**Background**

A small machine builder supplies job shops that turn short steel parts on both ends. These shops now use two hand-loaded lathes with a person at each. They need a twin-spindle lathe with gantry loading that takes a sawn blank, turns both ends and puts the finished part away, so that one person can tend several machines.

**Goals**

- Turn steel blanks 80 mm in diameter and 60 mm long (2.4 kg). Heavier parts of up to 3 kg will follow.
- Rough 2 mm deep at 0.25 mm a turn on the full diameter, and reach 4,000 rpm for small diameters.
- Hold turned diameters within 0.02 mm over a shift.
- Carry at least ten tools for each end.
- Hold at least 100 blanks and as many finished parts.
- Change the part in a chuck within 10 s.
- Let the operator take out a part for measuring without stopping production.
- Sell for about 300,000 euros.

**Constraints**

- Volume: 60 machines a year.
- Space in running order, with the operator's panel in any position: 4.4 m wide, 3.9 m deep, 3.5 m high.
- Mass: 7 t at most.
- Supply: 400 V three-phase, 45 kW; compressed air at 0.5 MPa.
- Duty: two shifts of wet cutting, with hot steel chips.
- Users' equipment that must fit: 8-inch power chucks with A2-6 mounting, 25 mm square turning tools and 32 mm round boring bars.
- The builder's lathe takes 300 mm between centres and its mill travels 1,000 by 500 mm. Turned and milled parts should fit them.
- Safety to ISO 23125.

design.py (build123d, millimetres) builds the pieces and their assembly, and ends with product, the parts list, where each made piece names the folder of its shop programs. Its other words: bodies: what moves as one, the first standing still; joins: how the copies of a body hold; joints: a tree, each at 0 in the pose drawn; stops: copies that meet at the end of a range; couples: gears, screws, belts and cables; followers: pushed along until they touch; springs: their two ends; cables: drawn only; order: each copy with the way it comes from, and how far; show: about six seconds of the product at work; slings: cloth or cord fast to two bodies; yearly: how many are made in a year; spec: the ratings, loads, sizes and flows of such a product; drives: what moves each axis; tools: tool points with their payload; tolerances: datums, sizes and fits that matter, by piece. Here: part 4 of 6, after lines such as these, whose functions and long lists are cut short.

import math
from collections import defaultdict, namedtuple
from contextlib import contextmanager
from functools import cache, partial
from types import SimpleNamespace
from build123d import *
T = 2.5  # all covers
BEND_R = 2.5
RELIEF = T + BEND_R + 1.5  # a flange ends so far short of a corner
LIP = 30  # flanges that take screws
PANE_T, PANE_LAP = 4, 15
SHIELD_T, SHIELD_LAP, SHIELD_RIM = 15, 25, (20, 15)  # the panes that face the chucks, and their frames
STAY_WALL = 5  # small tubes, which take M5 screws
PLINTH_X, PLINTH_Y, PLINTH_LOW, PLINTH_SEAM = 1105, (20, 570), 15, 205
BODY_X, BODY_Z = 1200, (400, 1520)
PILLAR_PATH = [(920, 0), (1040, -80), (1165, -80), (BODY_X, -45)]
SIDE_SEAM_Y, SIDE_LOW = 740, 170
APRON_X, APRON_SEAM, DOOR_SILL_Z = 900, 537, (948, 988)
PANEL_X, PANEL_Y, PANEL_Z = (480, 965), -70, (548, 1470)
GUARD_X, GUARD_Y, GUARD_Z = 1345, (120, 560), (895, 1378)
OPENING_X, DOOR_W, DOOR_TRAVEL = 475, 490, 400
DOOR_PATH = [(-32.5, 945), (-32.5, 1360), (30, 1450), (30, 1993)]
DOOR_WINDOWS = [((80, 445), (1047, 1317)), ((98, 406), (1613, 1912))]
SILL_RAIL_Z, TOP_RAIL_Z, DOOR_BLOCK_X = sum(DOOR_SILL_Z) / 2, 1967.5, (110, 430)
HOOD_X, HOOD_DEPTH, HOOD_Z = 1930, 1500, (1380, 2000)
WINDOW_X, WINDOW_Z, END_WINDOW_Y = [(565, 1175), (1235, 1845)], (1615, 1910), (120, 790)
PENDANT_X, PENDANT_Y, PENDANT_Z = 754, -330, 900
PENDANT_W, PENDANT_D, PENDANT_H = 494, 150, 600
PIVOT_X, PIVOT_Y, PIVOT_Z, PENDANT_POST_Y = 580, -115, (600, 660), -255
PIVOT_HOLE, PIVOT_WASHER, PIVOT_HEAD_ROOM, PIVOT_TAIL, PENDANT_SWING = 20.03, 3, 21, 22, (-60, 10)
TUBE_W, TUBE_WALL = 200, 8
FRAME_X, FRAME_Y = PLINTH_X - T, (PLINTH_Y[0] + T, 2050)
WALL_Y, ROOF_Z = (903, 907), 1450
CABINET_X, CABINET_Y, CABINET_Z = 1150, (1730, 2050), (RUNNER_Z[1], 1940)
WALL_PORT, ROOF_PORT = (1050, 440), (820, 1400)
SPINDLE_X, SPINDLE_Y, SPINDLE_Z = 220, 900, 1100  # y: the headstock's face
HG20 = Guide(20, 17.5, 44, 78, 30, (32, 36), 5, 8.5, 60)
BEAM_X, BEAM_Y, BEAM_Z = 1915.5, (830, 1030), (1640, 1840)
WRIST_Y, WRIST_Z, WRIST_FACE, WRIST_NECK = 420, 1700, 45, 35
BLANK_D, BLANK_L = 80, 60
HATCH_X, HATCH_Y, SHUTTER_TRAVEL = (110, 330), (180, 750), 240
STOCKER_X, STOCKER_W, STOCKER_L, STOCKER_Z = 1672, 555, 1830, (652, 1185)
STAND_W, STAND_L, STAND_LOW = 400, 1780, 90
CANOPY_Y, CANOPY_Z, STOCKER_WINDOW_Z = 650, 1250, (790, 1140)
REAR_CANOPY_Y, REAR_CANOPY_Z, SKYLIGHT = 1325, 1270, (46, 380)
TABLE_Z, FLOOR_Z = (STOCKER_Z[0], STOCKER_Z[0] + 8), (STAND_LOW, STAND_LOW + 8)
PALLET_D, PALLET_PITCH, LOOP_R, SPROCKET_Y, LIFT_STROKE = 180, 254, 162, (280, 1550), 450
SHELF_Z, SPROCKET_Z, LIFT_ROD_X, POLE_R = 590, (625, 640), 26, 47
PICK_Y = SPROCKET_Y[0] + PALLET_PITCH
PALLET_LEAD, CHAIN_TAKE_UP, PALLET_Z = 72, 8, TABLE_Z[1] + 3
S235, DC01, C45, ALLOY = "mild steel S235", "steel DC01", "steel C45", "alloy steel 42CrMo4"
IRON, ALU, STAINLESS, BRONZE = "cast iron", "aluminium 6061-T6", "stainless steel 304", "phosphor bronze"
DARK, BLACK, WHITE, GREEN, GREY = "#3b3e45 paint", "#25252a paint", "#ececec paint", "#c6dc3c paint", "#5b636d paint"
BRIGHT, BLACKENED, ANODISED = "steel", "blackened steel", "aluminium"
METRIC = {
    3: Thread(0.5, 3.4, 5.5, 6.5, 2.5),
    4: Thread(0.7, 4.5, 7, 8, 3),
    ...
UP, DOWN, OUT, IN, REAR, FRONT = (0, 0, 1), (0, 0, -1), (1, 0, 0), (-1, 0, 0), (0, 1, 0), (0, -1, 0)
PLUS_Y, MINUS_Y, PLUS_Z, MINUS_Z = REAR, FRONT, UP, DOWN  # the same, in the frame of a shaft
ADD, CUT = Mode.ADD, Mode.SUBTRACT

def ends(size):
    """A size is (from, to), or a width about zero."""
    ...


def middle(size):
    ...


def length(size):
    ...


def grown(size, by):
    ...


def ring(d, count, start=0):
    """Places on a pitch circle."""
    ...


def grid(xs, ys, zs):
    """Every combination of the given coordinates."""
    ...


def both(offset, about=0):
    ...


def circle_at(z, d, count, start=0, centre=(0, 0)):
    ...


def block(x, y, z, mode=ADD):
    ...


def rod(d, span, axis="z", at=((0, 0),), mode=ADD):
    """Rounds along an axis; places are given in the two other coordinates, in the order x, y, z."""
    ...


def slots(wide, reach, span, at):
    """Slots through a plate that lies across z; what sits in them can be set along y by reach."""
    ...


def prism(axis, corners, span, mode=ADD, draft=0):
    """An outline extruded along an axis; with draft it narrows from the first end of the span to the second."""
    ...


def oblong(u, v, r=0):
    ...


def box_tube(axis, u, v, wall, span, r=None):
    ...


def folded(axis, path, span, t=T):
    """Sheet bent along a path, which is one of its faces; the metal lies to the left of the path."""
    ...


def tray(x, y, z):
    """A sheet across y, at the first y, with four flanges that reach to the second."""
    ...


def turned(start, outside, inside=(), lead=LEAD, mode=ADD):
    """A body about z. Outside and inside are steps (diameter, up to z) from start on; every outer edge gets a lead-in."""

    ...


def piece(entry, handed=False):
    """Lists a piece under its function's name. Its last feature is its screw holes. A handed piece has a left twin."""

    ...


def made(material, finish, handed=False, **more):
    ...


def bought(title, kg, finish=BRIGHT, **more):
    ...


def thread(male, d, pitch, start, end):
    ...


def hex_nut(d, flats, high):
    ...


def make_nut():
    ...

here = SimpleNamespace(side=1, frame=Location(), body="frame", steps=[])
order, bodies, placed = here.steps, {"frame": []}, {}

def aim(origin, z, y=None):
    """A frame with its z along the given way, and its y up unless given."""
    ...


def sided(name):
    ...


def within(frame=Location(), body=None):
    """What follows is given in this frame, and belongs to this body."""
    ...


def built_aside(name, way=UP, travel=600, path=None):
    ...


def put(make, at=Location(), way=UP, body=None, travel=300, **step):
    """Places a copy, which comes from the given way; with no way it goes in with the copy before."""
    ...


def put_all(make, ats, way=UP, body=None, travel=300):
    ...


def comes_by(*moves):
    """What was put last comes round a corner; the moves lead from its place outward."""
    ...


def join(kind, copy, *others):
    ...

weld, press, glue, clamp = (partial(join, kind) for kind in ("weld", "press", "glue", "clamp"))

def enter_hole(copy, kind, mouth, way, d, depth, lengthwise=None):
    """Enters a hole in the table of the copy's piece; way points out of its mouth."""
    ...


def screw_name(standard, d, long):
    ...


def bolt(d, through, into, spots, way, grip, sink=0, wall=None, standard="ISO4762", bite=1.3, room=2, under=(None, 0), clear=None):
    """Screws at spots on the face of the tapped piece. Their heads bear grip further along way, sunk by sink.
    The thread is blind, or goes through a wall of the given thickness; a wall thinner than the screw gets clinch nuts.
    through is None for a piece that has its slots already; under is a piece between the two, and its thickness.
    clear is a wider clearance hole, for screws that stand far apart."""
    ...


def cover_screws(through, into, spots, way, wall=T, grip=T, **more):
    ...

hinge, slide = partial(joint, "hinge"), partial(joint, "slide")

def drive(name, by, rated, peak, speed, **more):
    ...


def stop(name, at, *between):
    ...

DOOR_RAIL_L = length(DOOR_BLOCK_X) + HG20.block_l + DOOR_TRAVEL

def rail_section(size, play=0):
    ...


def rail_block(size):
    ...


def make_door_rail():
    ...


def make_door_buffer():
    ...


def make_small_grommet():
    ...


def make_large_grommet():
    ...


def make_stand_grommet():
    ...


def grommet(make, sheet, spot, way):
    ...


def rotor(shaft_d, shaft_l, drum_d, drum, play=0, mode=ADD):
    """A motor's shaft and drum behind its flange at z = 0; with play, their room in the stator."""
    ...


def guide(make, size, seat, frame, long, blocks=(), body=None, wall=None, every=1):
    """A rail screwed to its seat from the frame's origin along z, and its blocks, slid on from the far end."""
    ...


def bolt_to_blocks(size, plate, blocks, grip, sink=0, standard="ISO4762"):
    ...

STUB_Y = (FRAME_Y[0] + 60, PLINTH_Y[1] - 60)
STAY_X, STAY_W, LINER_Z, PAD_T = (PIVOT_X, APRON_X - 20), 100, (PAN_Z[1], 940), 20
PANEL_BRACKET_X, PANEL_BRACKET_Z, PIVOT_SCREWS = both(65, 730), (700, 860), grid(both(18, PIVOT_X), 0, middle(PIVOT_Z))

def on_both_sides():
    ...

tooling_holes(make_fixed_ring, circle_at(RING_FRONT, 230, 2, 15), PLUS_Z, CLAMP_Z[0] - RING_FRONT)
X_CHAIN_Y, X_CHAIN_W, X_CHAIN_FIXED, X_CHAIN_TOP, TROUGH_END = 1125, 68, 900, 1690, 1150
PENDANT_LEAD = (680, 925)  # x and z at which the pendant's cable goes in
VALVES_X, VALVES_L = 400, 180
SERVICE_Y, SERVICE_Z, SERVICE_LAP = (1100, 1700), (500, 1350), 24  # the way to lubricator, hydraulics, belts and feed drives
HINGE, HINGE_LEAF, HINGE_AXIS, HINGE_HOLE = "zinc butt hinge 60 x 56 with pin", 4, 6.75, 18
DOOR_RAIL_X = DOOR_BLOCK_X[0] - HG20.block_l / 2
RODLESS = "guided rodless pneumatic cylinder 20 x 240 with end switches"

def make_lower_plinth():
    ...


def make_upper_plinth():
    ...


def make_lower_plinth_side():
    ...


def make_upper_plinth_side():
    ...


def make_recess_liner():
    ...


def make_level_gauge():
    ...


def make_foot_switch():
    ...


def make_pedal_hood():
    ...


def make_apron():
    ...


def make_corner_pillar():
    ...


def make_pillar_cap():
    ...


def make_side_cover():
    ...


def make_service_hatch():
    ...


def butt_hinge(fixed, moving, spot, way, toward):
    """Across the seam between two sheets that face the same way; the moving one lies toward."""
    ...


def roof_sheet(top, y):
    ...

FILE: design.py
@made(DC01, DARK)
def make_chamber_roof():
    with BuildPart() as sheet:
        y = (40, WALL_Y[0] - 1)
        roof_sheet(ROOF_Z + T, grown(y, -RELIEF))
        folded("x", [(y[0], ROOF_Z + LIP), (y[0], ROOF_Z), (y[1], ROOF_Z), (y[1], ROOF_Z + LIP)], 2 * (BODY_X - T - RELIEF))
        for side in (1, -1):
            prism("z", oblong(tuple(side * x for x in HATCH_X), HATCH_Y, 15), (ROOF_Z, ROOF_Z + T), CUT)
    return sheet.part


@made(DC01, DARK)
def make_rear_roof():
    with BuildPart() as sheet:
        roof_sheet(BODY_Z[1], (WALL_Y[0], CABINET_Y[0] - 6))
        for side in (1, -1):
            block((side * (BODY_X - T - RELIEF), side * BODY_X), (WALL_Y[0], WALL_Y[0] + 55), BODY_Z, CUT)
        rod(24, BODY_Z, at=[(x, ROOF_PORT[1]) for x in both(ROOF_PORT[0])], mode=CUT)
    return sheet.part


@bought(RODLESS, 0.9, ANODISED)
def make_shutter_cylinder():
    with BuildPart() as barrel:
        block(40, (0, 8), SHUTTER_TRAVEL + 170)
        prism("z", [(x, y + 8) for x, y in rail_section(HG20)], SHUTTER_TRAVEL + HG20.block_l)
        for z in both((SHUTTER_TRAVEL + HG20.block_l) / 2 + 12):
            block(40, (0, 34), both(12, z))
    return barrel.part


@bought(RODLESS, 0.2, ANODISED)
def make_shutter_slider():
    return rail_block(HG20)


@bought("valve island, eight 5/2 valves, sixteen inputs, and a two-channel safety input and output, 24 V", 1.5, ANODISED)
def make_valve_island():
    with BuildPart() as island:
        block(VALVES_L, 100, (0, 4))
        block(VALVES_L, 70, (4, 60))
        with Locations((0, 0, 70)), GridLocations(21, 0, 8, 1):
            Box(18, 64, 20)
    return island.part


@made(STAINLESS, "stainless steel")
def make_shutter():
    low, high, y = ROOF_Z + 2 * T, ROOF_Z + T + 8 + HG20.height, HATCH_Y[1] + 14
    with BuildPart() as sheet:
        folded("x", [(HATCH_Y[0] - 15, low), (y, low), (y, high), (y + 60, high)], length(HATCH_X) + 30)
    return sheet.part


@bought("self-adhesive wear strip, UHMW-PE, 10 x 2.4 x 490", 0.011, "white plastic")
def make_wear_strip():
    with BuildPart() as strip:  # under the shutter's free edge
        block(length(HATCH_X) + 30 + SHUTTER_TRAVEL, 10, (0, 2.4))
    return strip.part


def door_pocket():
    tray(PANEL_X, (PANEL_Y, -1), PANEL_Z)
    block(PANEL_X, (-36, 0), (DOOR_PATH[0][1] - 5, PANEL_Z[1]), CUT)
    block((PILLAR_PATH[0][0] - 5, PANEL_X[1]), (-36, 0), PANEL_Z, CUT)


@made(DC01, GREY)
def make_grey_panel():
    with BuildPart() as sheet:
        door_pocket()
        prism("y", oblong(both(37, PIVOT_X), grown(PIVOT_Z, 2), 2), (PANEL_Y, PANEL_Y + T), CUT)
        rod(24, (PANEL_Y, PANEL_Y + T), "y", [PENDANT_LEAD], CUT)
    return sheet.part


@made(DC01, GREEN)
def make_green_panel():
    with BuildPart() as sheet:
        door_pocket()
        mirror(about=Plane.YZ, mode=Mode.REPLACE)
    return sheet.part


@made(DC01, GREY)
def make_panel_bracket():
    with BuildPart() as channel:
        folded("x", [(PANEL_Y + T, 12), (PANEL_Y + T, -18), (0, -18), (0, 12)], 160)
    return channel.part


@made(DC01, DARK, handed=True)
def make_chute_guard():
    y = GUARD_Y[0]
    with BuildPart() as sheet:
        folded("z", [(BODY_X, y + 80), (BODY_X, y), (GUARD_X, y), (GUARD_X, GUARD_Y[1])], GUARD_Z)
        prism("y", oblong((BODY_X + 18, GUARD_X - 18), (1045, 1315), 3), (y, y + T), CUT)
    return sheet.part


CHUTE_W, CHUTE_TOP, FLAP_L = 96, [(30, 1075), (260, 1290)], 130
CHUTE_PATH = [(WRIST_Y + 60, 1225), (100, 1035), (30, 1035), CHUTE_TOP[0]]  # its floor rises 1 in 2 to beneath the lower hand


@made(DC01, DARK)
def make_reject_chute():
    with BuildPart() as sheet:
        folded("x", CHUTE_PATH[::-1], CHUTE_W)
    return sheet.part


@made(DC01, DARK)
def make_chute_cheek():
    with BuildPart() as sheet:
        prism("x", [*CHUTE_PATH, CHUTE_TOP[1], (CHUTE_PATH[0][0], CHUTE_TOP[1][1])], T)
    return sheet.part


@made(DC01, DARK)
def make_chute_cover():
    with BuildPart() as sheet:
        block(CHUTE_W + 2 * T, (FLAP_L + 1, math.dist(*CHUTE_TOP)), (0, T))
    return sheet.part


@made(DC01, DARK)
def make_chute_flap():
    with BuildPart() as sheet:  # its lip overhangs for a finger
        prism("z", oblong(CHUTE_W + 2 * T, (-12, FLAP_L - 1), 2), (0, T))
    return sheet.part


def plinth(base):
    for name, make_front, make_side in (("lower", make_lower_plinth, make_lower_plinth_side), ("upper", make_upper_plinth, make_upper_plinth_side)):
        with built_aside(f"{name} plinth", FRONT):
            front = put(make_front)
            sides = {s: put(make_side, Pos(s * (PLINTH_X - T / 2), 0, 0), REAR) for s in (1, -1)}
            weld(front, *sides.values())
            if name == "lower":
                weld(front, put(make_recess_liner, way=REAR))
                gauge = put(make_level_gauge, aim((-865, PLINTH_Y[0], 88), FRONT), FRONT)
                cover_screws(gauge, front, grid(-865, PLINTH_Y[0], both(38, 88)), FRONT, grip=8)
        for s in on_both_sides():
            for stub, y in zip(base.stubs[s], STUB_Y):
                into, z, wall = (base.side[s], (100, 170), TUBE_WALL) if name == "lower" else (stub, (250, 360), 5)
                cover_screws(sides[s], into, grid(FRAME_X, y, z), OUT, wall)
    for _ in on_both_sides():
        with built_aside("pedal", FRONT), within(Pos(SPINDLE_X, -50, 0)):
            switch = put(make_foot_switch)
            cover_screws(put(make_pedal_hood), switch, grid(both(35), 200, 118), UP, None)


def body_covers(base):
    apron = put(make_apron, way=FRONT)
    grommet(make_small_grommet, apron, (PENDANT_LEAD[0], 0, PENDANT_LEAD[1]), FRONT)
    pillars, sides, base.door_blocks = {}, {}, {}
    for s in on_both_sides():
        base.door_blocks[s] = door_guide(base.sill, 0, SILL_RAIL_Z)
        for stay, x in zip(base.stays[s], STAY_X):
            cover_screws(apron, stay, grid(x, T, (575, 780, 925)), FRONT, STAY_WALL)
        with built_aside("pillar", OUT):
            pillars[s] = put(make_corner_pillar)
            weld(pillars[s], put(make_pillar_cap))
        cover_screws(pillars[s], base.liner[s], grid(BODY_X - T, (75, SIDE_SEAM_Y - 45), grown(LINER_Z, -60)), OUT)
        sides[s] = put(make_side_cover, way=OUT)
        cover_screws(sides[s], base.wall, grid(BODY_X - T, WALL_Y[0] + 32, (450, 930, 1400)), OUT, 4)
        with built_aside("reject station", OUT):
            guard = put(make_chute_guard)
            x = middle((BODY_X, GUARD_X))
            with built_aside("chute", FRONT):
                chute = put(make_reject_chute, Pos(x, 0, 0))
                cheeks = [put(make_chute_cheek, Pos(x + way[0] * (CHUTE_W + T) / 2, 0, 0), way) for way in (OUT, IN)]
                weld(chute, *cheeks)
                slope = Vector(0, *CHUTE_TOP[1]) - Vector(0, *CHUTE_TOP[0])
                with within(aim((x, *CHUTE_TOP[0]), Vector(OUT).cross(slope), slope)):
                    cover, flap = put(make_chute_cover), put(make_chute_flap, body="chute flap")
                    weld(cover, *cheeks)
                    butt_hinge(cover, flap, (0, FLAP_L, T), PLUS_Z, MINUS_Y)
                    hinge("chute flap", "frame", (0, FLAP_L, T + HINGE_AXIS), IN, (0, 180), holds_by="hand")
            weld(guard, chute)
        cover_screws(pillars[s], guard, grid(BODY_X, GUARD_Y[0] + 60, (1000, 1180, 1350)), IN)
    return apron, pillars, sides


def roofs(pillars, sides):
    roof, rear_roof = put(make_chamber_roof), put(make_rear_roof)
    for s in on_both_sides():
        cover_screws(pillars[s], roof, grid(BODY_X - T, (100, 400, 700), ROOF_Z - 15), OUT)
        cover_screws(sides[s], rear_roof, grid(BODY_X - T, (1100, 1400, 1680), BODY_Z[1] - 18), OUT)
        with within(aim((middle(HATCH_X), HATCH_Y[1] + 50, ROOF_Z + T), OUT)):
            half = SHUTTER_TRAVEL / 2
            cylinder = put(make_shutter_cylinder, Pos(0, 0, half), PLUS_Y), put(make_shutter_slider, Pos(0, 8, 0), None, "shutter")
            cover_screws(cylinder[0], roof, grid(0, 0, both(half + 75, half)), PLUS_Y, grip=8)
            slide("shutter", "frame", (0, 20, 0), PLUS_Z, (0, SHUTTER_TRAVEL))
            drive("shutter", cylinder, 150, 180, 500)
        glue(put(make_wear_strip, Pos(middle(HATCH_X) + half, HATCH_Y[0] - 8, ROOF_Z + T)), roof)
        shutter = put(make_shutter, Pos(middle(HATCH_X), 0, 0), body="shutter")
        cover_screws(shutter, cylinder[1], grid(both(18, middle(HATCH_X)), both(16, HATCH_Y[1] + 50), ROOF_Z + T + 8 + HG20.height), UP, None)
        grommet(make_small_grommet, rear_roof, (*ROOF_PORT, BODY_Z[1]), UP)
        with within(Pos(VALVES_X, ROOF_PORT[1], BODY_Z[1])):
            cover_screws(put(make_valve_island), rear_roof, grid(both(80), both(42), 0), UP, grip=4)
    return rear_roof


def door_pockets(apron):
    for s in on_both_sides():
        with built_aside("door pocket", FRONT):
            panel = put(make_grey_panel if s > 0 else make_green_panel)
            brackets = put_all(make_panel_bracket, [Pos(middle(PANEL_BRACKET_X), 0, z) for z in PANEL_BRACKET_Z], REAR)
            weld(panel, *brackets)  # spot welds
            if s > 0:
                grommet(make_small_grommet, panel, (PENDANT_LEAD[0], PANEL_Y, PENDANT_LEAD[1]), FRONT)
        for bracket, z in zip(brackets, PANEL_BRACKET_Z):
            cover_screws(apron, bracket, grid(PANEL_BRACKET_X, 0, z), REAR, room=60)


def service_hatches(sides):
    """They lie behind the posts and come straight off."""
    for s in on_both_sides():
        with within(aim((BODY_X, middle(SERVICE_Y), middle(SERVICE_Z)), OUT)):
            with built_aside("service hatch", PLUS_Z, 100):
                sheet = put(make_service_hatch)
                handle(sheet, Pos(0, 0, T))
            across, (low, high) = (ends(length(size) + SERVICE_LAP) for size in (SERVICE_Y, SERVICE_Z))
            cover_screws(sheet, sides[s], grid(across, (low, 0, high), 0), PLUS_Z)


# ---------------------------------------------------------------- hood and doors

HEADER_Y = DOOR_PATH[-1][0] + T + HG20.height
HEADER_Z = (HOOD_Z[1] - T - 60, HOOD_Z[1] - T)
HOOD_PORT, HANDLE_SCREW = (560, 1880), 140
DOOR_SIDESTEP = DOOR_W - OPENING_X + 3  # by so much a door is pushed into its pocket when it is hung
LOCK_W, LOCK_L, LOCK_STROKE = 44, 110, 16
LOCK_AT = (50, HEADER_Y + 3.5, HEADER_Z[0] - LOCK_W / 2)
GUARD_LOCK = "guard-locking safety switch ISO 14119, two channels, 2000 N, locked by its spring and released by a 24 V solenoid"
SHIELD_FRAME = [length(size) + 2 * (SHIELD_LAP + rim) for size, rim in zip(DOOR_WINDOWS[0], SHIELD_RIM)]


@made(DC01, DARK, handed=True)
def make_hood_front():
    x, top = HOOD_X - T, HOOD_Z[1]
    with BuildPart() as sheet:
        folded("z", [(OPENING_X, 25), (OPENING_X, 0), (x, 0), (x, 40)], (HOOD_Z[0], top - RELIEF))
        folded("x", [(HEADER_Y + 40, top), (0, top), (0, HOOD_Z[0])], grown((OPENING_X, x), -RELIEF))
        block((0, BODY_X + 1), (0, 40), (0, BODY_Z[1] + 1), CUT)
        for window in WINDOW_X:
            prism("y", oblong(window, WINDOW_Z, 4), (0, T), CUT)
    return sheet.part


@made(S235, DARK)
def make_hood_top_strip():
    with BuildPart() as strip:
        block(450, 40, (0, 8))
    return strip.part


@made(DC01, DARK, handed=True)
def make_hood_end():
    with BuildPart() as sheet:
        folded("z", [(HOOD_X, 0), (HOOD_X, HOOD_DEPTH), (HOOD_X - 40, HOOD_DEPTH)], HOOD_Z)
        prism("x", oblong(END_WINDOW_Y, WINDOW_Z, 4), (HOOD_X - T, HOOD_X), CUT)
    return sheet.part


@made(DC01, DARK, handed=True)
def make_hood_back():
    y = HOOD_DEPTH + T
    with BuildPart() as sheet:
        folded("x", [(y, HOOD_Z[0]), (y, HOOD_Z[1]), (y - LIP, HOOD_Z[1])], (0.5, HOOD_X))
        block((0, BODY_X + 1), (0, y), (0, BODY_Z[1] + 1), CUT)
        block((HOOD_X - 42, HOOD_X), (0, y), (HOOD_Z[1] - RELIEF, HOOD_Z[1]), CUT)
        rod(80, (HOOD_DEPTH, y), "y", [HOOD_PORT], CUT)
    return sheet.part


@made(DC01, DARK)
def make_hood_cleat():
    with BuildPart() as angle:
        folded("x", [(HOOD_DEPTH - 45, BODY_Z[1]), (HOOD_DEPTH, BODY_Z[1]), (HOOD_DEPTH, BODY_Z[1] + 60)], 2200)
    return angle.part


@made(DC01, BLACK, handed=True)
def make_chain_trough():
    y, z = both(56, X_CHAIN_Y), BODY_Z[1]
    with BuildPart() as channel:
        folded("x", [(y[0], z + 35), (y[0], z), (y[1], z), (y[1], z + 35)], (30, TROUGH_END))
    return channel.part


@made(S235, DARK)
def make_header():
    with BuildPart() as tube:
        box_tube("x", (HEADER_Y, HEADER_Y + 40), HEADER_Z, STAY_WALL, 2 * (HOOD_X - T - 5))
    return tube.part


@made(S235, DARK)
def make_header_tab():
    with BuildPart() as plate:
        prism("x", oblong((HEADER_Y - 12, HEADER_Y + 110), (HEADER_Z[0] - 8, HEADER_Z[1]), 3), 5)
    return plate.part


def pane(u, v, thick=PANE_T, lap=PANE_LAP):
    with BuildPart() as sheet:
        prism("z", oblong(length(u) + 2 * lap, length(v) + 2 * lap, 8), (0, thick))
    return sheet.part


@made("PC", "clear")
def make_hood_pane():
    return pane(WINDOW_X[1], WINDOW_Z)


@made("PC", "clear")
def make_end_pane():
    return pane(END_WINDOW_Y, WINDOW_Z)


@bought("machine safety pane ISO 23125, 415 x 320: polycarbonate 10 behind glass 4, sealed edge", 3.1, "clear", material="glass")
def make_lower_door_pane():
    return pane(*DOOR_WINDOWS[0], SHIELD_T, SHIELD_LAP - 0.5)


def shield_frame(thick, lap):
    with BuildPart() as frame:
        prism("z", oblong(*SHIELD_FRAME, 4), (0, thick))
        prism("z", oblong(*(length(size) + 2 * lap for size in DOOR_WINDOWS[0]), 4), (0, thick), CUT)
    return frame.part


@made(S235, BLACK)
def make_shield_seat():
    return shield_frame(SHIELD_T, SHIELD_LAP)


@made(STAINLESS, "stainless steel")
def make_shield_clamp():
    return shield_frame(T, 4)


@made(DC01, BLACK)
def make_drip_lip():
    """Leads what runs down the door over rail and sill into the pan."""
    y, z = DOOR_PATH[0][0] + T, DOOR_SILL_Z[1]
    with BuildPart() as lip:
        folded("x", [(46, z + 7), (y, z + 19), (y, z + 3)], DOOR_W - 6)
    return lip.part


@made("PC", "clear")
def make_upper_door_pane():
    return pane(*DOOR_WINDOWS[1])


@made(DC01, BLACK, handed=True)
def make_door():
    with BuildPart() as sheet:
        folded("x", DOOR_PATH[::-1], (2, DOOR_W))
        for window in DOOR_WINDOWS:
            prism("y", oblong(*window, 4), 100, CUT)
    return sheet.part


@made(S235, BLACK)
def make_door_rib():
    back = [(*corner, radius) for corner, radius in zip(DOOR_PATH, (0, BEND_R + T, 2 * BEND_R, 0))]
    with BuildPart() as rib:  # stiffens the closing edge
        prism("x", back + [(y - 15, z) for y, z in DOOR_PATH[::-1]], 6)
    return rib.part


@bought("tubular handle 25 x 345, M6 at 280", 0.3, ANODISED)
def make_handle():
    with BuildPart() as handle:
        rod(25, 345, "y", [(0, 52)])
        rod(20, (0, 50), at=[(0, y) for y in both(HANDLE_SCREW)])
    return handle.part


@bought(GUARD_LOCK, 0.5, "red plastic")
def make_door_switch():
    with BuildPart() as switch:
        prism("z", oblong(LOCK_W, LOCK_W, 2), (0, LOCK_L))
        turned(0, [(10.06, 30), (16.06, 60 + LOCK_STROKE)], lead=0, mode=CUT)
    return switch.part


@bought(GUARD_LOCK, 0.07)
def make_door_bolt():
    with BuildPart() as pin:
        turned(2 - LOCK_STROKE, [(10, 30), (16, 60)])
    return pin.part


@bought("coded striker for the guard-locking switch", 0.1, "zinc steel")
def make_door_tag():
    with BuildPart() as tag:
        prism("z", oblong(50, 24, 3), (0, 32))
        rod(11, (16, 32), mode=CUT)
    return tag.part


def handle(sheet, at):
    with within(at):
        bolt(6, sheet, put(make_handle), grid(0, both(HANDLE_SCREW), 0), MINUS_Z, T, bite=1.5)


def hood(base, gantry, rear_roof):
    cleat = put(make_hood_cleat)
    cover_screws(cleat, rear_roof, grid((-1000, -350, 350, 1000), HOOD_DEPTH - 28, BODY_Z[1]), UP)
    with built_aside("header"):
        header = put(make_header)
        tabs = {s: put(make_header_tab, Pos(s * (HOOD_X - 2 * T), 0, 0), (s, 0, 0)) for s in (1, -1)}
        weld(header, *tabs.values())
    lift_header = here.steps.pop()
    panels = {}
    for s in on_both_sides():
        with built_aside("hood end", OUT):
            panels[s] = put(make_hood_end)
            glue(put(make_end_pane, aim((HOOD_X - T, middle(END_WINDOW_Y), middle(WINDOW_Z)), IN), IN), panels[s])  # polyurethane bead
        bolt(8, panels[s], gantry.ends[s], grid(HOOD_X - T, both(65, middle(BEAM_Y)), both(128, middle(BEAM_Z))), OUT, T, wall=12, standard="ISO7380")
        back = put(make_hood_back)
        grommet(make_large_grommet, back, (HOOD_PORT[0], HOOD_DEPTH + T, HOOD_PORT[1]), REAR)
        cover_screws(back, panels[s], grid(HOOD_X - 24, HOOD_DEPTH, (1420, 1690, 1960)), REAR)
        cover_screws(back, cleat, grid((40, 1050), HOOD_DEPTH, BODY_Z[1] + 38), REAR)
    here.steps.append(lift_header)
    for s in on_both_sides():
        cover_screws(panels[s], tabs[s], grid(HOOD_X - T, (HEADER_Y + 65, HEADER_Y + 95), middle(HEADER_Z)), OUT, 5)
        door(base.door_blocks[s], header)
    for s in on_both_sides():
        door_lock(header)
        with built_aside("hood front", FRONT):
            front = put(make_hood_front)
            weld(front, put(make_hood_top_strip, Pos(OPENING_X + 255, 26, HOOD_Z[1])))
            for sheet in put_all(make_hood_pane, [aim((middle(x), T, middle(WINDOW_Z)), REAR) for x in WINDOW_X], REAR):
                glue(sheet, front)
        here.steps[-1]["from"] = UP
        cover_screws(front, header, grid((520, 1200, 1860), HEADER_Y + 20, HEADER_Z[1]), UP, STAY_WALL)
        cover_screws(panels[s], front, grid(HOOD_X - T, 24, (1420, 1690, 1900)), OUT)


def door_guide(seat, y, z):
    along = [x - DOOR_RAIL_X for x in DOOR_BLOCK_X]
    return guide(make_door_rail, HG20, seat, aim((DOOR_RAIL_X, y, z), OUT, FRONT), DOOR_RAIL_L, along, "door", STAY_WALL, 2)


def door(sill_blocks, header):
    blocks = sill_blocks + door_guide(header, HEADER_Y, TOP_RAIL_Z)
    for runner, at, x in zip(blocks[2:], (0, DOOR_TRAVEL), grown((DOOR_RAIL_X, DOOR_RAIL_X + DOOR_RAIL_L), 8)):
        enter_hole(header, "tapped", (x, HEADER_Y, TOP_RAIL_Z), FRONT, 5, STAY_WALL)
        stop("door", at, runner, put(make_door_buffer, aim((x, HEADER_Y, TOP_RAIL_Z), FRONT), FRONT, travel=15))
    with within(body="door"):
        with built_aside("door", path=[(0, -3, 0), (-DOOR_SIDESTEP, 0, 0), (0, -600, 0)]):
            leaf = put(make_door)
            weld(leaf, put(make_door_rib, Pos(5, 0, 0), FRONT), put(make_drip_lip, Pos(DOOR_W / 2 + 1, 0, 0), REAR))
            with within(aim((LOCK_AT[0], DOOR_PATH[-1][0] + T, LOCK_AT[2]), REAR)):
                bolt(5, leaf, put(make_door_tag), grid(both(16), 0, 0), MINUS_Z, T, standard="ISO7380", bite=2)
            lower, upper = (aim((middle(x), y + T, middle(z)), REAR) for (x, z), (y, _) in zip(DOOR_WINDOWS, DOOR_PATH[1:]))
            seat = put(make_shield_seat, lower, REAR)
            weld(leaf, seat)
            grip = aim((45, DOOR_PATH[0][0], 1183), FRONT)
            handle(leaf, grip)
            with within(grip):
                for y in both(HANDLE_SCREW):
                    enter_hole(seat, "clear", (0, y, -T), PLUS_Z, METRIC[6].counterbore, SHIELD_T)
            glue(put(make_upper_door_pane, upper, REAR), leaf)
            with within(lower):  # bedded in sealant, glass side to the chuck, and clamped
                glue(put(make_lower_door_pane), leaf)
                x, y = (size / 2 - rim / 2 for size, rim in zip(SHIELD_FRAME, SHIELD_RIM))
                cover_screws(put(make_shield_clamp, Pos(0, 0, SHIELD_T)), seat, grid((-170, 0, 170), both(y), SHIELD_T) + grid(both(x), both(70), SHIELD_T), PLUS_Z, None)
        if here.side < 0:  # the right door is opened a little meanwhile
            here.steps[-1]["aside"] = {copy: [DOOR_SIDESTEP, 0, 0] for copy in bodies["right door"]}
        bolt_to_blocks(HG20, leaf, blocks, T, standard="ISO7380")
    slide("door", "frame", (middle(DOOR_BLOCK_X), 0, SILL_RAIL_Z), OUT, (0, DOOR_TRAVEL), after={sided("door lock"): LOCK_STROKE})


def door_lock(header):
    with within(aim(LOCK_AT, REAR)):
        lock = put(make_door_switch), put(make_door_bolt, way=None, body="door lock")
        comes_by((0, 0, 80), (0, 150, 0))
        bolt(5, lock[0], header, grid(both(15), LOCK_W / 2, HEADER_Y + 20 - LOCK_AT[1]), MINUS_Y, 19, LOCK_W - 19, wall=STAY_WALL, bite=1)
        comes_by((0, -60, 0), (0, 0, 150))
        slide("door lock", "frame", (0, 0, 45), PLUS_Z, (0, LOCK_STROKE))
        drive("door lock", lock, 15, 30, 200)


# ---------------------------------------------------------------- pendant, from the middle of its lower front edge

DISPLAY_AT, KEYBOARD_AT, DESK_AT, DESK_SIZE = (-98, 470), (121, 470), (0, 210), (436, 290)
KNOB_X, KNOB_Y = (-183, -122, -80, -24, 56, 120, 175), 75
START_AT, HOLD_AT, STOP_AT, HANDWHEEL_AT = (-190, 15), (-190, -38), (-185, -98), (-68, -95)
KEY_AT = [(152, -15), (188, -15), (152, -108), (188, -108)]
POWER_AT = [(152, -58), (188, -58)]
KEYPADS = {"main": ((62, -52), 5, 7), "jog": ((-128, -95), 2, 3), "mode": ((5, 42), 15, 1)}
KEY_PITCH = (24, 21)
LAMP_AT = (203, 100)
PENDANT_ARM_Z = (PIVOT_Z[0] - PIVOT_WASHER - 60, PIVOT_Z[0] - PIVOT_WASHER)
DISPLAY, TOWER = "CNC display unit, 10.4 inch, 24 V", "signal tower, three tiers on a pole, 24 V"


@made(S235, GREY)
def make_pivot_block():
    with BuildPart() as bar:
        block(70, (PIVOT_Y - 30, 0), PIVOT_Z)
        rod(PIVOT_HOLE, PIVOT_Z, at=[(0, PIVOT_Y)], mode=CUT)
    return bar.part


@made(S235, GREY)
def make_pendant_arm():
    with BuildPart() as bar:
        block(70, (PENDANT_POST_Y + 40, PIVOT_Y + PIVOT_TAIL), PENDANT_ARM_Z)
        rod(PIVOT_HOLE, PENDANT_ARM_Z, at=[(0, PIVOT_Y)], mode=CUT)
        rod(METRIC[20].counterbore, (0, PENDANT_ARM_Z[0] + PIVOT_HEAD_ROOM), at=[(0, PIVOT_Y)], mode=CUT)
    return bar.part


@made(S235, GREY)
def make_pendant_post():
    with BuildPart() as tube:
        box_tube("z", 80, 80, 4, (PENDANT_ARM_Z[0], PENDANT_Z + T), 5)
    return tube.part


@made(S235, GREY)
def make_pendant_base():
    with BuildPart() as plate:
        prism("z", oblong(PENDANT_W - 24, (8, PENDANT_D - 12), 5), (T, T + 8))
    return plate.part


@piece({"bought": "NYLON M20"})
def make_friction_washer():
    with BuildPart() as washer:
        turned(0, [(37, PIVOT_WASHER)], [(21, PIVOT_WASHER)], 0)
    return washer.part


@piece({"bought": "ISO7040 M20"})
def make_pivot_nut():
    with BuildPart() as nut:
        turned(16, [(28.2, 24)], lead=2)
        hex_nut(20, 30, 18)
    return nut.part


@made(DC01, GREY)
def make_pendant_case():
    with BuildPart() as sheet:
        tray(PENDANT_W, (0, PENDANT_D), (0, PENDANT_H))
        for (x, z), (w, h) in ((DISPLAY_AT, (200, 164)), (KEYBOARD_AT, (160, 164)), (DESK_AT, (412, 258))):
            prism("y", oblong(both(w / 2, x), both(h / 2, z), 3), (0, T), CUT)
        rod(20, (PENDANT_H - T, PENDANT_H), at=[LAMP_AT], mode=CUT)
        prism("z", oblong(both(40.5, PIVOT_X - PENDANT_X), both(40.5, PENDANT_POST_Y - PENDANT_Y), 3), (0, T), CUT)  # for the post
    return sheet.part


@made(DC01, GREY)
def make_pendant_back():
    x = PENDANT_W / 2 - T
    with BuildPart() as sheet:
        folded("z", [(x, PENDANT_D - LIP), (x, PENDANT_D), (-x, PENDANT_D), (-x, PENDANT_D - LIP)], (T + 0.5, PENDANT_H - T - 0.5))
        rod(24, (PENDANT_D - T, PENDANT_D), "y", [(PENDANT_LEAD[0] - PENDANT_X, PENDANT_LEAD[1] - PENDANT_Z)], CUT)
    return sheet.part


def keys(at, columns, rows, pitch, z):
    with Locations((*at, z + 1.5)), GridLocations(*pitch, columns, rows):
        Box(pitch[0] - 4, pitch[1] - 4, 3)


@bought(DISPLAY, 1.6, "#4c535c plastic")
def make_display():
    with BuildPart() as unit:
        block(238, 200, (0, 6))
        block(196, 160, (-55, 0))
        block(both(92, -4), both(70, 0), (4, 6), CUT)
        keys((-4, -82), 12, 1, (16, 14), 6)
        keys((103, 0), 1, 9, (15, 16), 6)
    return unit.part


@bought(DISPLAY, 0.12, "#2b3436 plastic")
def make_screen():
    with BuildPart() as glass:
        block(both(92, -4), both(70, 0), (4, 5.5))
    return glass.part


@bought("CNC keyboard unit, 24 V", 0.7, "#c9c4ba plastic")
def make_keyboard():
    with BuildPart() as unit:
        block(194, 200, (0, 6))
        block(156, 160, (-30, 0))
        keys((0, 22), 9, 5, (19, 19), 6)
        keys((0, -52), 9, 2, (19, 19), 6)
    return unit.part


def keypad_size(name):
    return [count * pitch for count, pitch in zip(KEYPADS[name][1:], KEY_PITCH)]


def keypad(name):
    with BuildPart() as pad:
        block(*keypad_size(name), (0, 1))
        keys((0, 0), *KEYPADS[name][1:], KEY_PITCH, 1)
    return pad.part


@bought("self-adhesive keypad, 35 keys", 0.06, "#b8d3dc plastic")
def make_main_keypad():
    return keypad("main")


@bought("self-adhesive keypad, 6 keys", 0.01, "#e4e4e4 plastic")
def make_jog_keypad():
    return keypad("jog")


@bought("self-adhesive keypad, 15 keys", 0.025, "#d8d2bd plastic")
def make_mode_keypad():
    return keypad("mode")


@made(DC01, GREY)
def make_switch_plate():
    with BuildPart() as sheet:
        prism("z", oblong(*DESK_SIZE, 4), (0, T))
        rod(22.3, (0, T), at=[*((x, KNOB_Y) for x in KNOB_X), START_AT, HOLD_AT, STOP_AT, HANDWHEEL_AT, *KEY_AT, *POWER_AT], mode=CUT)
        rod(12, (0, T), at=[pad[0] for pad in KEYPADS.values()], mode=CUT)
    return sheet.part


def panel_device(*front):
    """A device for the 22.3 hole of IEC 60947-5-1, with its latching collar behind the plate."""
    turned(-35, [(21, -T - 3), (23.1, -T), (22.2, 0), *front])


@bought("rotary selector switch 22, 24 V", 0.03, "black plastic")
def make_selector():
    with BuildPart() as switch:
        panel_device((28, 10))
        block(7, 27, (10, 22))
    return switch.part


@bought("push button 22, green, 24 V", 0.025, "#1fa37c plastic")
def make_green_button():
    with BuildPart() as button:
        panel_device((30, 8), (24, 13))
    return button.part


@bought("push button 22, red, 24 V", 0.025, "#c0281e plastic")
def make_red_button():
    with BuildPart() as button:
        panel_device((30, 8), (24, 13))
    return button.part


@bought("emergency stop button 22, two channels, 24 V", 0.06, "#e03a1c plastic")
def make_stop_button():
    with BuildPart() as button:
        panel_device((58, 2), (26, 18), (40, 32))
    return button.part


@bought("handwheel pulse generator, 100 pulses, 5 V", 0.2, "black plastic")
def make_handwheel():
    with BuildPart() as wheel:
        panel_device((68, 8), (56, 26))
        rod(12, (26, 44), at=[(0, 18)])
    return wheel.part


@bought("data port with flap, USB and Ethernet", 0.1, "black plastic")
def make_data_port():
    with BuildPart() as port:
        prism("z", oblong(60, 120, 6), (0, 6))
        prism("z", oblong(48, 84, 6), (6, 18))
    return port.part


@bought(TOWER, 0.5, "#eeeae2 plastic")
def make_lamp_pole():
    with BuildPart() as pole:
        turned(0, [(66, 5), (40, 55), (22, 380), (56, 485)], [(16, 370), (0, 485)], 1.5)
    return pole.part


def lamp_tier():
    with BuildPart() as tier:
        turned(0, [(56, 40)], lead=1.5)
    return tier.part


@bought(TOWER, 0.07, "#12a36f plastic")
def make_green_lamp():
    return lamp_tier()


@bought(TOWER, 0.07, "#f2a415 plastic")
def make_amber_lamp():
    return lamp_tier()


@bought(TOWER, 0.07, "#d8281e plastic")
def make_red_lamp():
    return lamp_tier()


def pendant_controls(case):
    for makes, (x, z), half in (((make_display, make_screen), DISPLAY_AT, 110), ((make_keyboard,), KEYBOARD_AT, 88)):
        with within(aim((x, 0, z), FRONT)):
            unit = [put(make, way=None if k else PLUS_Z) for k, make in enumerate(makes)]
            cover_screws(unit[0], case, grid(both(half), both(92), 0), PLUS_Z, grip=6)
    with within(aim((DESK_AT[0], 0, DESK_AT[1]), FRONT)):
        plate = put(make_switch_plate)
        cover_screws(plate, case, grid(both(205), both(137), 0), PLUS_Z)
        for make, spots in ((make_selector, [(x, KNOB_Y) for x in KNOB_X] + KEY_AT), (make_green_button, [START_AT, POWER_AT[0]]),
                            (make_red_button, [HOLD_AT, POWER_AT[1]]), (make_stop_button, [STOP_AT]), (make_handwheel, [HANDWHEEL_AT])):
            for device in put_all(make, [Pos(*spot, T) for spot in spots]):
                join("snap", device, plate)
        for make, pad in zip((make_main_keypad, make_jog_keypad, make_mode_keypad), KEYPADS.values()):
            glue(put(make, Pos(*pad[0], T)), plate)
    with within(aim((PENDANT_W / 2, 70, 465), OUT)):
        cover_screws(put(make_data_port), case, grid(0, both(51), 0), PLUS_Z, grip=6)
    handle(case, aim((PENDANT_W / 2, 80, 235), OUT))
    with within(Pos(*LAMP_AT, PENDANT_H)):
        pole = put(make_lamp_pole)
        for k, make in enumerate((make_green_lamp, make_amber_lamp, make_red_lamp)):
            put(make, Pos(0, 0, 485 + 40 * k), None)
        cover_screws(case, pole, circle_at(0, 53, 3, 90), DOWN, 5)

def pendant(base, apron):
    spots = PIVOT_SCREWS
    pivot = put(make_pivot_block, Pos(PIVOT_X, 0, 0), FRONT)
    for x, _, z in spots:
        enter_hole(apron, "clear", (x, T, z), REAR, METRIC[12].clear, T)
        enter_hole(base.stays[1][0], "clear", (x, 40 + T, z), REAR, METRIC[12].counterbore, STAY_WALL)  # for head and key
    bolt(12, base.stays[1][0], pivot, spots, REAR, STAY_WALL + T, room=120)
    reach = (PIVOT_TAIL + METRIC[12].head / 2) / math.cos(math.radians(length(PENDANT_SWING) / 2))
    spot = circle_at(PIVOT_Z[0], 2 * reach, 1, 90 + middle(PENDANT_SWING), (PIVOT_X, PIVOT_Y))[0]
    enter_hole(pivot, "blind", spot, DOWN, 12, 28)
    stud = put(screw_name("ISO4762", 12, 25), aim(spot, DOWN), DOWN, travel=40)  # its head stops the arm's tail both ways
    with within(body="pendant"):
        with built_aside("pendant", FRONT):
            post, arm = put(make_pendant_post, Pos(PIVOT_X, PENDANT_POST_Y, 0)), put(make_pendant_arm, Pos(PIVOT_X, 0, 0), REAR)
            with within(Pos(PENDANT_X, PENDANT_Y, PENDANT_Z)):
                case = put(make_pendant_case)
                floor = put(make_pendant_base, way=REAR)
                weld(post, arm, floor)
                weld(floor, case)
                pendant_controls(case)
                back = put(make_pendant_back, way=REAR)
                grommet(make_small_grommet, back, (PENDANT_LEAD[0] - PENDANT_X, PENDANT_D, PENDANT_LEAD[1] - PENDANT_Z), REAR)
                for s in (1, -1):
                    cover_screws(case, back, grid(s * (PENDANT_W / 2 - T), PENDANT_D - 18, (40, 560)), (s, 0, 0))
            washer = put(make_friction_washer, Pos(PIVOT_X, PIVOT_Y, PENDANT_ARM_Z[1]), travel=20)
        with within(Pos(PIVOT_X, PIVOT_Y, 0)):
            put(screw_name("ISO4762", 20, 130), aim((0, 0, PENDANT_ARM_Z[0] + PIVOT_HEAD_ROOM), DOWN), DOWN)
            put(make_friction_washer, Pos(0, 0, PIVOT_Z[1]))
            put(make_pivot_nut, Pos(0, 0, PIVOT_Z[1] + PIVOT_WASHER))
    hinge("pendant", "frame", (PIVOT_X, PIVOT_Y, middle(PIVOT_Z)), UP, PENDANT_SWING, holds_by=[washer, pivot])
    for end in PENDANT_SWING:
        stop("pendant", end, arm, stud)


# ---------------------------------------------------------------- stocker, x from its middle

CANOPIES = [((CANOPY_Y, REAR_CANOPY_Y - T), CANOPY_Z), ((REAR_CANOPY_Y, STOCKER_L - T), REAR_CANOPY_Z)]
POLES = ring(2 * POLE_R, 3, 30)  # midway between the fingers of the hand that picks
TRACK_R, CHAIN_Z = both(55, LOOP_R), (SPROCKET_Z[0] - 5, SPROCKET_Z[1] + 10)
CHAIN_RAIL_Y, CHAIN_RAIL_Z, RAIL_BAR_Y = (565, 1400), CHAIN_Z[0] - 15, (760, 1180)
HAND_HOLE_Y, JACK_X, SENSOR_POST_X, PALLET_SENSOR_X = 440, both(45), 0, PALLET_D / 2 - LOOP_R + 20
STOCKER_WINDOWS = [both(155, 300 + 410 * k) for k in range(4)]
PALLET_PLACES = [(-LOOP_R, PICK_Y), (-LOOP_R, SPROCKET_Y[0]), (0, SPROCKET_Y[0] - LOOP_R), (0, SPROCKET_Y[1] + LOOP_R)]
PALLET_PLACES += [(x, SPROCKET_Y[0] + k * PALLET_PITCH) for x, first in ((LOOP_R, 0), (-LOOP_R, 2)) for k in range(first, 6)]
ISLAND_POST_Y, YOKE_Z, LIFT_GAP, PALLET_T, LIFT_PLATE_T = (690, 1250), (135, 145), 16, 6, 4
PICK_LEVEL = PALLET_Z + PALLET_T + LIFT_STROKE + LIFT_PLATE_T + BLANK_L
HUB_BOLTS, STAND_PORT_Y = grid(both(56), both(56), 0), 1400
GEARMOTOR = "servo gear motor 0.4 kW, 400 V, 10 rpm, 250 Nm, with brake and multi-turn absolute encoder"
IDLER = "flanged idler hub with stub shaft 30 and two ball bearings"
LIFTER = "ball screw linear actuator, 466 stroke, 800 N, with 200 W servo motor, brake and absolute encoder"


@made(S235, DARK)
def make_stand_floor():
    with BuildPart() as plate:
        block(STAND_W - 2 * T, (T, STAND_L - T), FLOOR_Z)
        rod(50, FLOOR_Z, at=[(0, STAND_PORT_Y)], mode=CUT)  # cable
    return plate.part


@made(DC01, DARK)
def make_stand_side():
    with BuildPart() as sheet:
        folded("x", [(-T, STAND_LOW), (-T, TABLE_Z[0]), (LIP, TABLE_Z[0])][::-1], STAND_L - 2 * T)
    return sheet.part


@made(DC01, DARK)
def make_stand_end():
    with BuildPart() as sheet:
        block(STAND_W, T, (STAND_LOW, TABLE_Z[0]))
    return sheet.part


@made(S235, DARK)
def make_drive_shelf():
    with BuildPart() as plate:
        block(STAND_W - 2 * T, 180, (SHELF_Z - 8, SHELF_Z))
        rod(50, (SHELF_Z - 8, SHELF_Z), mode=CUT)
        slots(METRIC[8].clear, (-CHAIN_TAKE_UP, 2), (SHELF_Z - 8, SHELF_Z), HUB_BOLTS)
    return plate.part


@made(S235, DARK)
def make_tension_lug():
    with BuildPart() as lug:  # its screw pushes the idler along the slots
        block(30, (75, 90), (SHELF_Z - 28, SHELF_Z - 8))
    return lug.part


@made(S235, DARK)
def make_rail_bar():
    with BuildPart() as bar:
        block(STAND_W - 2 * T, 60, (CHAIN_RAIL_Z - 10, CHAIN_RAIL_Z))
    return bar.part


@bought("guide rail for 16B chain on its side, UHMW-PE in a steel channel, 835 long", 1.1, "green plastic")
def make_chain_rail():
    with BuildPart() as bar:
        block(36, CHAIN_RAIL_Y, (CHAIN_RAIL_Z, CHAIN_Z[0] + 4))
        block(23, CHAIN_RAIL_Y, CHAIN_Z, CUT)
    return bar.part


@made(S235, BLACKENED)
def make_island_post():
    with BuildPart() as bar:
        rod(40, (FLOOR_Z[1], TABLE_Z[0]))
    return bar.part


def pallet_loop(radius, z, mode=ADD, take_up=0):
    with BuildSketch(Plane.XY.offset(z[0])) as loop:
        with Locations((0, middle(SPROCKET_Y) - take_up / 2)):
            SlotCenterToCenter(length(SPROCKET_Y) + take_up, 2 * radius, rotation=90)
    extrude(loop.sketch, length(z), mode=mode)


@made(S235, DARK)
def make_stocker_table():
    with BuildPart() as plate:
        block(STOCKER_W, (T, STOCKER_L - T), TABLE_Z)
        pallet_loop(LOOP_R + 7, TABLE_Z, CUT, CHAIN_TAKE_UP)
        rod(13, TABLE_Z, at=[(x, PICK_Y) for x in both(LOOP_R + LIFT_ROD_X)], mode=CUT)
    return plate.part


@made(S235, DARK)
def make_stocker_island():
    with BuildPart() as plate:
        pallet_loop(LOOP_R - 7, TABLE_Z)
        rod(13, TABLE_Z, at=[(x, PICK_Y) for x in both(LOOP_R - LIFT_ROD_X)], mode=CUT)
        rod(120, TABLE_Z, at=[(0, HAND_HOLE_Y)], mode=CUT)  # to the tension screws
    return plate.part


def pallet_track(radius):
    with BuildPart() as track:
        pallet_loop(radius + 12.5, (TABLE_Z[1], PALLET_Z))
        pallet_loop(radius - 12.5, (TABLE_Z[1], PALLET_Z), CUT)
    return track.part


@bought("self-adhesive conveyor wear strip, UHMW-PE, 25 x 3, straights and bends, 3210 long", 0.23, "white plastic")
def make_inner_track():
    return pallet_track(TRACK_R[0])


@bought("self-adhesive conveyor wear strip, UHMW-PE, 25 x 3, straights and bends, 3900 long", 0.28, "white plastic")
def make_outer_track():
    return pallet_track(TRACK_R[1])


@made(ALU, ANODISED)
def make_sensor_post():
    with BuildPart() as bar:
        block(20, 40, (TABLE_Z[1], PICK_LEVEL))
    return bar.part


@bought("laser sensor with background suppression, range 150, 24 V", 0.04, "#2f6fc0 plastic")
def make_stack_sensor():
    with BuildPart() as sensor:
        prism("z", oblong(32, (-30, 8), 2), (0, 14))
        rod(10, (14, 15))
    return sensor.part


@bought("flat inductive proximity switch, range 6, 24 V", 0.04, "#2f6fc0 plastic")
def make_pallet_sensor():
    with BuildPart() as sensor:
        prism("z", oblong(32, 20, 2), (0, 12))
    return sensor.part


@made(DC01, DARK)
def make_guard_side():
    with BuildPart() as sheet:
        folded("x", [(-23, TABLE_Z[1]), (0, TABLE_Z[1]), (0, STOCKER_Z[1] - T)], STOCKER_L - 2 * T)
        for y in STOCKER_WINDOWS:
            prism("y", oblong(tuple(v - STOCKER_L / 2 for v in y), STOCKER_WINDOW_Z, 10), (-T, 0), CUT)
    return sheet.part


@made("PC", "clear")
def make_stocker_pane():
    return pane(STOCKER_WINDOWS[0], STOCKER_WINDOW_Z)


@made(DC01, DARK)
def make_stocker_bezel():
    size = length(STOCKER_WINDOWS[0]), length(STOCKER_WINDOW_Z)
    with BuildPart() as frame:
        prism("z", oblong(*(side + 2 * PANE_LAP for side in size), 10), (0, T))
        prism("z", oblong(*size, 10), (0, T), CUT)
    return frame.part


@made("PC", "clear")
def make_canopy_pane():
    return pane(*SKYLIGHT, lap=10)


def canopy_path(top, inset=T):
    """From eave to eave, with slopes of 45 degrees."""
    x, z = STOCKER_W / 2 - inset, STOCKER_Z[1] + inset
    return [(x, z), (x + z - top, top), (top - x - z, top), (-x, z)]


def skylights(y, top):
    """The middles of a canopy's two slopes, facing inward."""
    x, z = (middle(pair) for pair in zip(*canopy_path(top)[:2]))
    return [aim((s * x, middle(y), z), (-s, 0, -1), REAR) for s in (1, -1)]


def canopy(y, top):
    x, z = STOCKER_W / 2 - T, STOCKER_Z[1] - 25
    with BuildPart() as sheet:
        folded("y", [(x, z), *canopy_path(top), (-x, z)], y)
        with Locations(*skylights(y, top)):
            Box(*SKYLIGHT, 4 * T, mode=CUT)
    return sheet.part


def canopy_rim(y, top):
    x, z, wide = STOCKER_W / 2 - T, STOCKER_Z[1], 26
    half = [(x + z - CANOPY_Z - 8, CANOPY_Z - wide), (x - wide, z - 8), (x - wide, z - 25), (x, z - 25), *canopy_path(top)[:2]]
    with BuildPart() as sheet:
        prism("y", half + [(-u, v) for u, v in half[::-1]], (y[0] - T, y[0]))
    return sheet.part


@made(DC01, DARK)
def make_guard_front():
    with BuildPart() as sheet:
        block(STOCKER_W, (0, T), STOCKER_Z)
    return sheet.part


@made(DC01, DARK)
def make_guard_back():
    with BuildPart() as sheet:
        prism("y", [*canopy_path(REAR_CANOPY_Z, 0), (-STOCKER_W / 2, STOCKER_Z[0]), (STOCKER_W / 2, STOCKER_Z[0])], (STOCKER_L - T, STOCKER_L))
    return sheet.part


@made(DC01, DARK)
def make_canopy():
    return canopy(*CANOPIES[0])


@made(DC01, DARK)
def make_rear_canopy():
    return canopy(*CANOPIES[1])


@made(DC01, DARK)
def make_canopy_rim():
    return canopy_rim(*CANOPIES[0])


@made(DC01, DARK)
def make_rear_canopy_rim():
    return canopy_rim(*CANOPIES[1])


@bought("swivel castor 65 with brake and M12 stem, 250 kg", 0.5, "zinc steel", threads=[thread(True, 12, 1.75, STAND_LOW, STAND_LOW + 22)])
def make_castor():
    with BuildPart() as fork:
        turned(STAND_LOW - 16, [(54, STAND_LOW), (12, STAND_LOW + 22)], lead=2)
        prism("x", [(-24, STAND_LOW - 16), (24, STAND_LOW - 16), (34, 26), (14, 24)], 38)
        block(31, 100, (0, STAND_LOW - 20), CUT)
        rod(10, 42, "x", [(24, 32.5)])
    return fork.part


@bought("swivel castor 65 with brake and M12 stem, 250 kg", 0.12, "black plastic")
def make_castor_wheel():
    with BuildPart() as wheel:
        turned(-15, [(65, 15)], [(10, 15)], 3)
    return wheel.part


def stub_shaft():
    with BuildPart() as shaft:
        rotor(30, SPROCKET_Z[1] - SHELF_Z + 8, 50, (15, 45))
        block(7.95, (11, 18), (-56, -18))  # DIN 6885 key 8 x 7
    return shaft.part


@bought(GEARMOTOR, 14, GREY)
def make_stocker_motor():
    with BuildPart() as motor:
        prism("z", oblong(140, 140, 12), (0, 12))
        turned(12, [(125, 120), (110, 290), (118, 340)], lead=3)
        rotor(30, 58, 50, (15, 45), 0.1, CUT)
    return motor.part


@bought(GEARMOTOR, 0.9)
def make_stocker_motor_shaft():
    return stub_shaft()


@bought(IDLER, 3, GREY)
def make_idler_hub():
    with BuildPart() as hub:
        prism("z", oblong(140, 140, 12), (0, 12))
        turned(12, [(80, 70)], lead=3)
        rotor(30, 58, 50, (15, 45), 0.1, CUT)
    return hub.part


@bought(IDLER, 0.9)
def make_idler_shaft():
    return stub_shaft()


@bought("chain sprocket 16B, 40 teeth, bore 30 with keyway", 9, BLACKENED)
def make_sprocket():
    with BuildPart() as wheel:
        turned(SHELF_Z + 8, [(80, SPROCKET_Z[0]), (2 * LOOP_R + 14, SPROCKET_Z[1])], [(29.98, SPROCKET_Z[1])], 0)
        block(8, (0, 18.3), (SHELF_Z, SPROCKET_Z[1]), CUT)
        rod(17, SPROCKET_Z, at=ring(2 * LOOP_R + 3, 40), mode=CUT)
    return wheel.part


@bought("roller chain 16B, pitch 25.4, 3556 long, with 14 pin sockets", 9.5, BLACKENED)
def make_pallet_chain():
    z = CHAIN_Z
    with BuildPart() as chain:
        pallet_loop(LOOP_R + 11, z)
        pallet_loop(LOOP_R - 11, z, CUT)
        pallet_loop(LOOP_R + 7, grown(SPROCKET_Z, 0.3), CUT)
        rod(12.3, (SPROCKET_Z[1] + 0.8, z[1]), at=PALLET_PLACES, mode=CUT)
    return chain.part


@made(S235, BLACKENED)
def make_pallet():
    with BuildPart() as plate:
        rod(PALLET_D, (0, PALLET_T))
        rod(12.2, (0, PALLET_T), at=[(0, 0), (0, -PALLET_LEAD), *POLES], mode=CUT)
        rod(16, (0, PALLET_T), at=ring(2 * LIFT_ROD_X, 2), mode=CUT)
    return plate.part


@made(S235, BLACKENED)
def make_pallet_pin():
    with BuildPart() as pin:
        rod(12, (SPROCKET_Z[1] + 1 - PALLET_Z, PALLET_T - 1))
    return pin.part


@made(S235, BLACKENED)
def make_pallet_guide():
    """Runs ahead in the table's slot, and so keeps the pallet's holes in line with the lift rods."""
    with BuildPart() as pin:
        rod(12, (TABLE_Z[0] + 1 - PALLET_Z, PALLET_T - 1))
    return pin.part


@made(S235, BLACKENED)
def make_pallet_pole():
    with BuildPart() as pole:
        rod(12, (1, LIFT_STROKE + 65))
    return pole.part


@made(S235, BLACKENED)
def make_lift_plate():
    with BuildPart() as plate:
        rod(PALLET_D - 30, (0, LIFT_PLATE_T))
        rod(12.6, (0, LIFT_PLATE_T), at=POLES, mode=CUT)
    return plate.part


@bought(LIFTER, 5, ANODISED)
def make_lifter():
    top = YOKE_Z[0] + LIFT_STROKE + LIFT_GAP
    with BuildPart() as column:
        block(60, (-150, 0), (FLOOR_Z[1], YOKE_Z[0] - 30))
        block(60, (-60, -20), (FLOOR_Z[1], top + 10))
        prism("z", [(x, y - 20) for x, y in rail_section(HG20)], (FLOOR_Z[1], top))
        block(60, (-20, -2), (top, top + 10))
        rod(58, (FLOOR_Z[1], 260), at=[(0, -92)])  # motor
    return column.part


@bought(LIFTER, 0.2, ANODISED)
def make_lifter_slider():
    z = (YOKE_Z[0] - 30, YOKE_Z[0])
    with BuildPart() as slider:
        block(50, (-17, 22), z)
        prism("z", [(x, y - 20) for x, y in rail_section(HG20, 0.03)], z, CUT)
    return slider.part


@made(S235, BLACKENED)
def make_lift_yoke():
    with BuildPart() as plate:
        prism("z", oblong(68, (-45, 12), 4), YOKE_Z)
    return plate.part


@made("hardened shaft steel", BRIGHT)
def make_lift_rod():
    with BuildPart() as bar:
        rod(12, (YOKE_Z[1], PALLET_Z + PALLET_T - LIFT_GAP))
    return bar.part


def along_sides(half, long):
    """Places for a sheet whose y points outward, on both sides of the stocker."""
    return [Pos(s * half, long / 2, 0) * Rot(0, 0, -90 * s) for s in (1, -1)]


def stocker_stand():
    floor = put(make_stand_floor)
    sides = put_all(make_stand_side, along_sides(STAND_W / 2, STAND_L))
    shelves = put_all(make_drive_shelf, [Pos(0, y, 0) for y in SPROCKET_Y])
    lugs = put_all(make_tension_lug, [Pos(x, SPROCKET_Y[0], 0) for x in JACK_X], DOWN, travel=50)
    weld(shelves[0], *lugs)
    walls = put_all(make_stand_end, [Pos(0, y, 0) for y in (T / 2, STAND_L - T / 2)])
    bars = put_all(make_rail_bar, [Pos(0, y, 0) for y in RAIL_BAR_Y])
    for side in sides:
        weld(side, floor, *shelves, *walls, *bars)
    grommet(make_stand_grommet, floor, (0, STAND_PORT_Y, FLOOR_Z[1]), UP)
    for x, y, z in grid(both(172), (35, STAND_L - 65), STAND_LOW):
        enter_hole(floor, "clear", (x, y, z), DOWN, METRIC[12].clear, length(FLOOR_Z))
        put(make_castor, Pos(x, y, 0), DOWN)
        put(make_castor_wheel, aim((x, y + 24, 32.5), OUT), None)
        put(make_nut, Pos(x, y, FLOOR_Z[1]), travel=600)
    posts = put_all(make_island_post, [Pos(0, y, 0) for y in ISLAND_POST_Y], travel=600)
    for post, y in zip(posts, ISLAND_POST_Y):
        bolt(12, floor, post, [(0, y, FLOOR_Z[1])], DOWN, length(FLOOR_Z))
    return floor, sides, posts, bars, lugs


def stocker_lift(floor):
    with within(Pos(-LOOP_R, PICK_Y, 0)):
        with built_aside("lifter", path=[(0, 60, 0), (0, 0, 700)]):
            unit = put(make_lifter, Pos(0, -45, 0)), put(make_lifter_slider, Pos(0, -45, 0), None, "lift")
            with built_aside("lift fork"), within(body="lift"):
                yoke = put(make_lift_yoke)
                rods = put_all(make_lift_rod, [Pos(x, 0, 0) for x in both(LIFT_ROD_X)])
                for bar, x in zip(rods, both(LIFT_ROD_X)):
                    bolt(6, yoke, bar, [(x, 0, YOKE_Z[1])], DOWN, 10)
            bolt(6, yoke, unit[1], grid(both(15), -33, YOKE_Z[0]), UP, 10, bite=1.6)
        bolt(8, floor, unit[0], grid(both(17), -85, FLOOR_Z[1]) + [(0, -137, FLOOR_Z[1])], DOWN, 8, bite=1.5)
        slide("lift", "frame", (0, -55, YOKE_Z[0] - 15), UP, (0, LIFT_STROKE + LIFT_GAP))
        drive("lift", unit, 800, 1600, 100, brake=True)
        slide("stack", "frame", (0, 0, PALLET_Z + PALLET_T), UP, (0, LIFT_STROKE), comes_out=True)
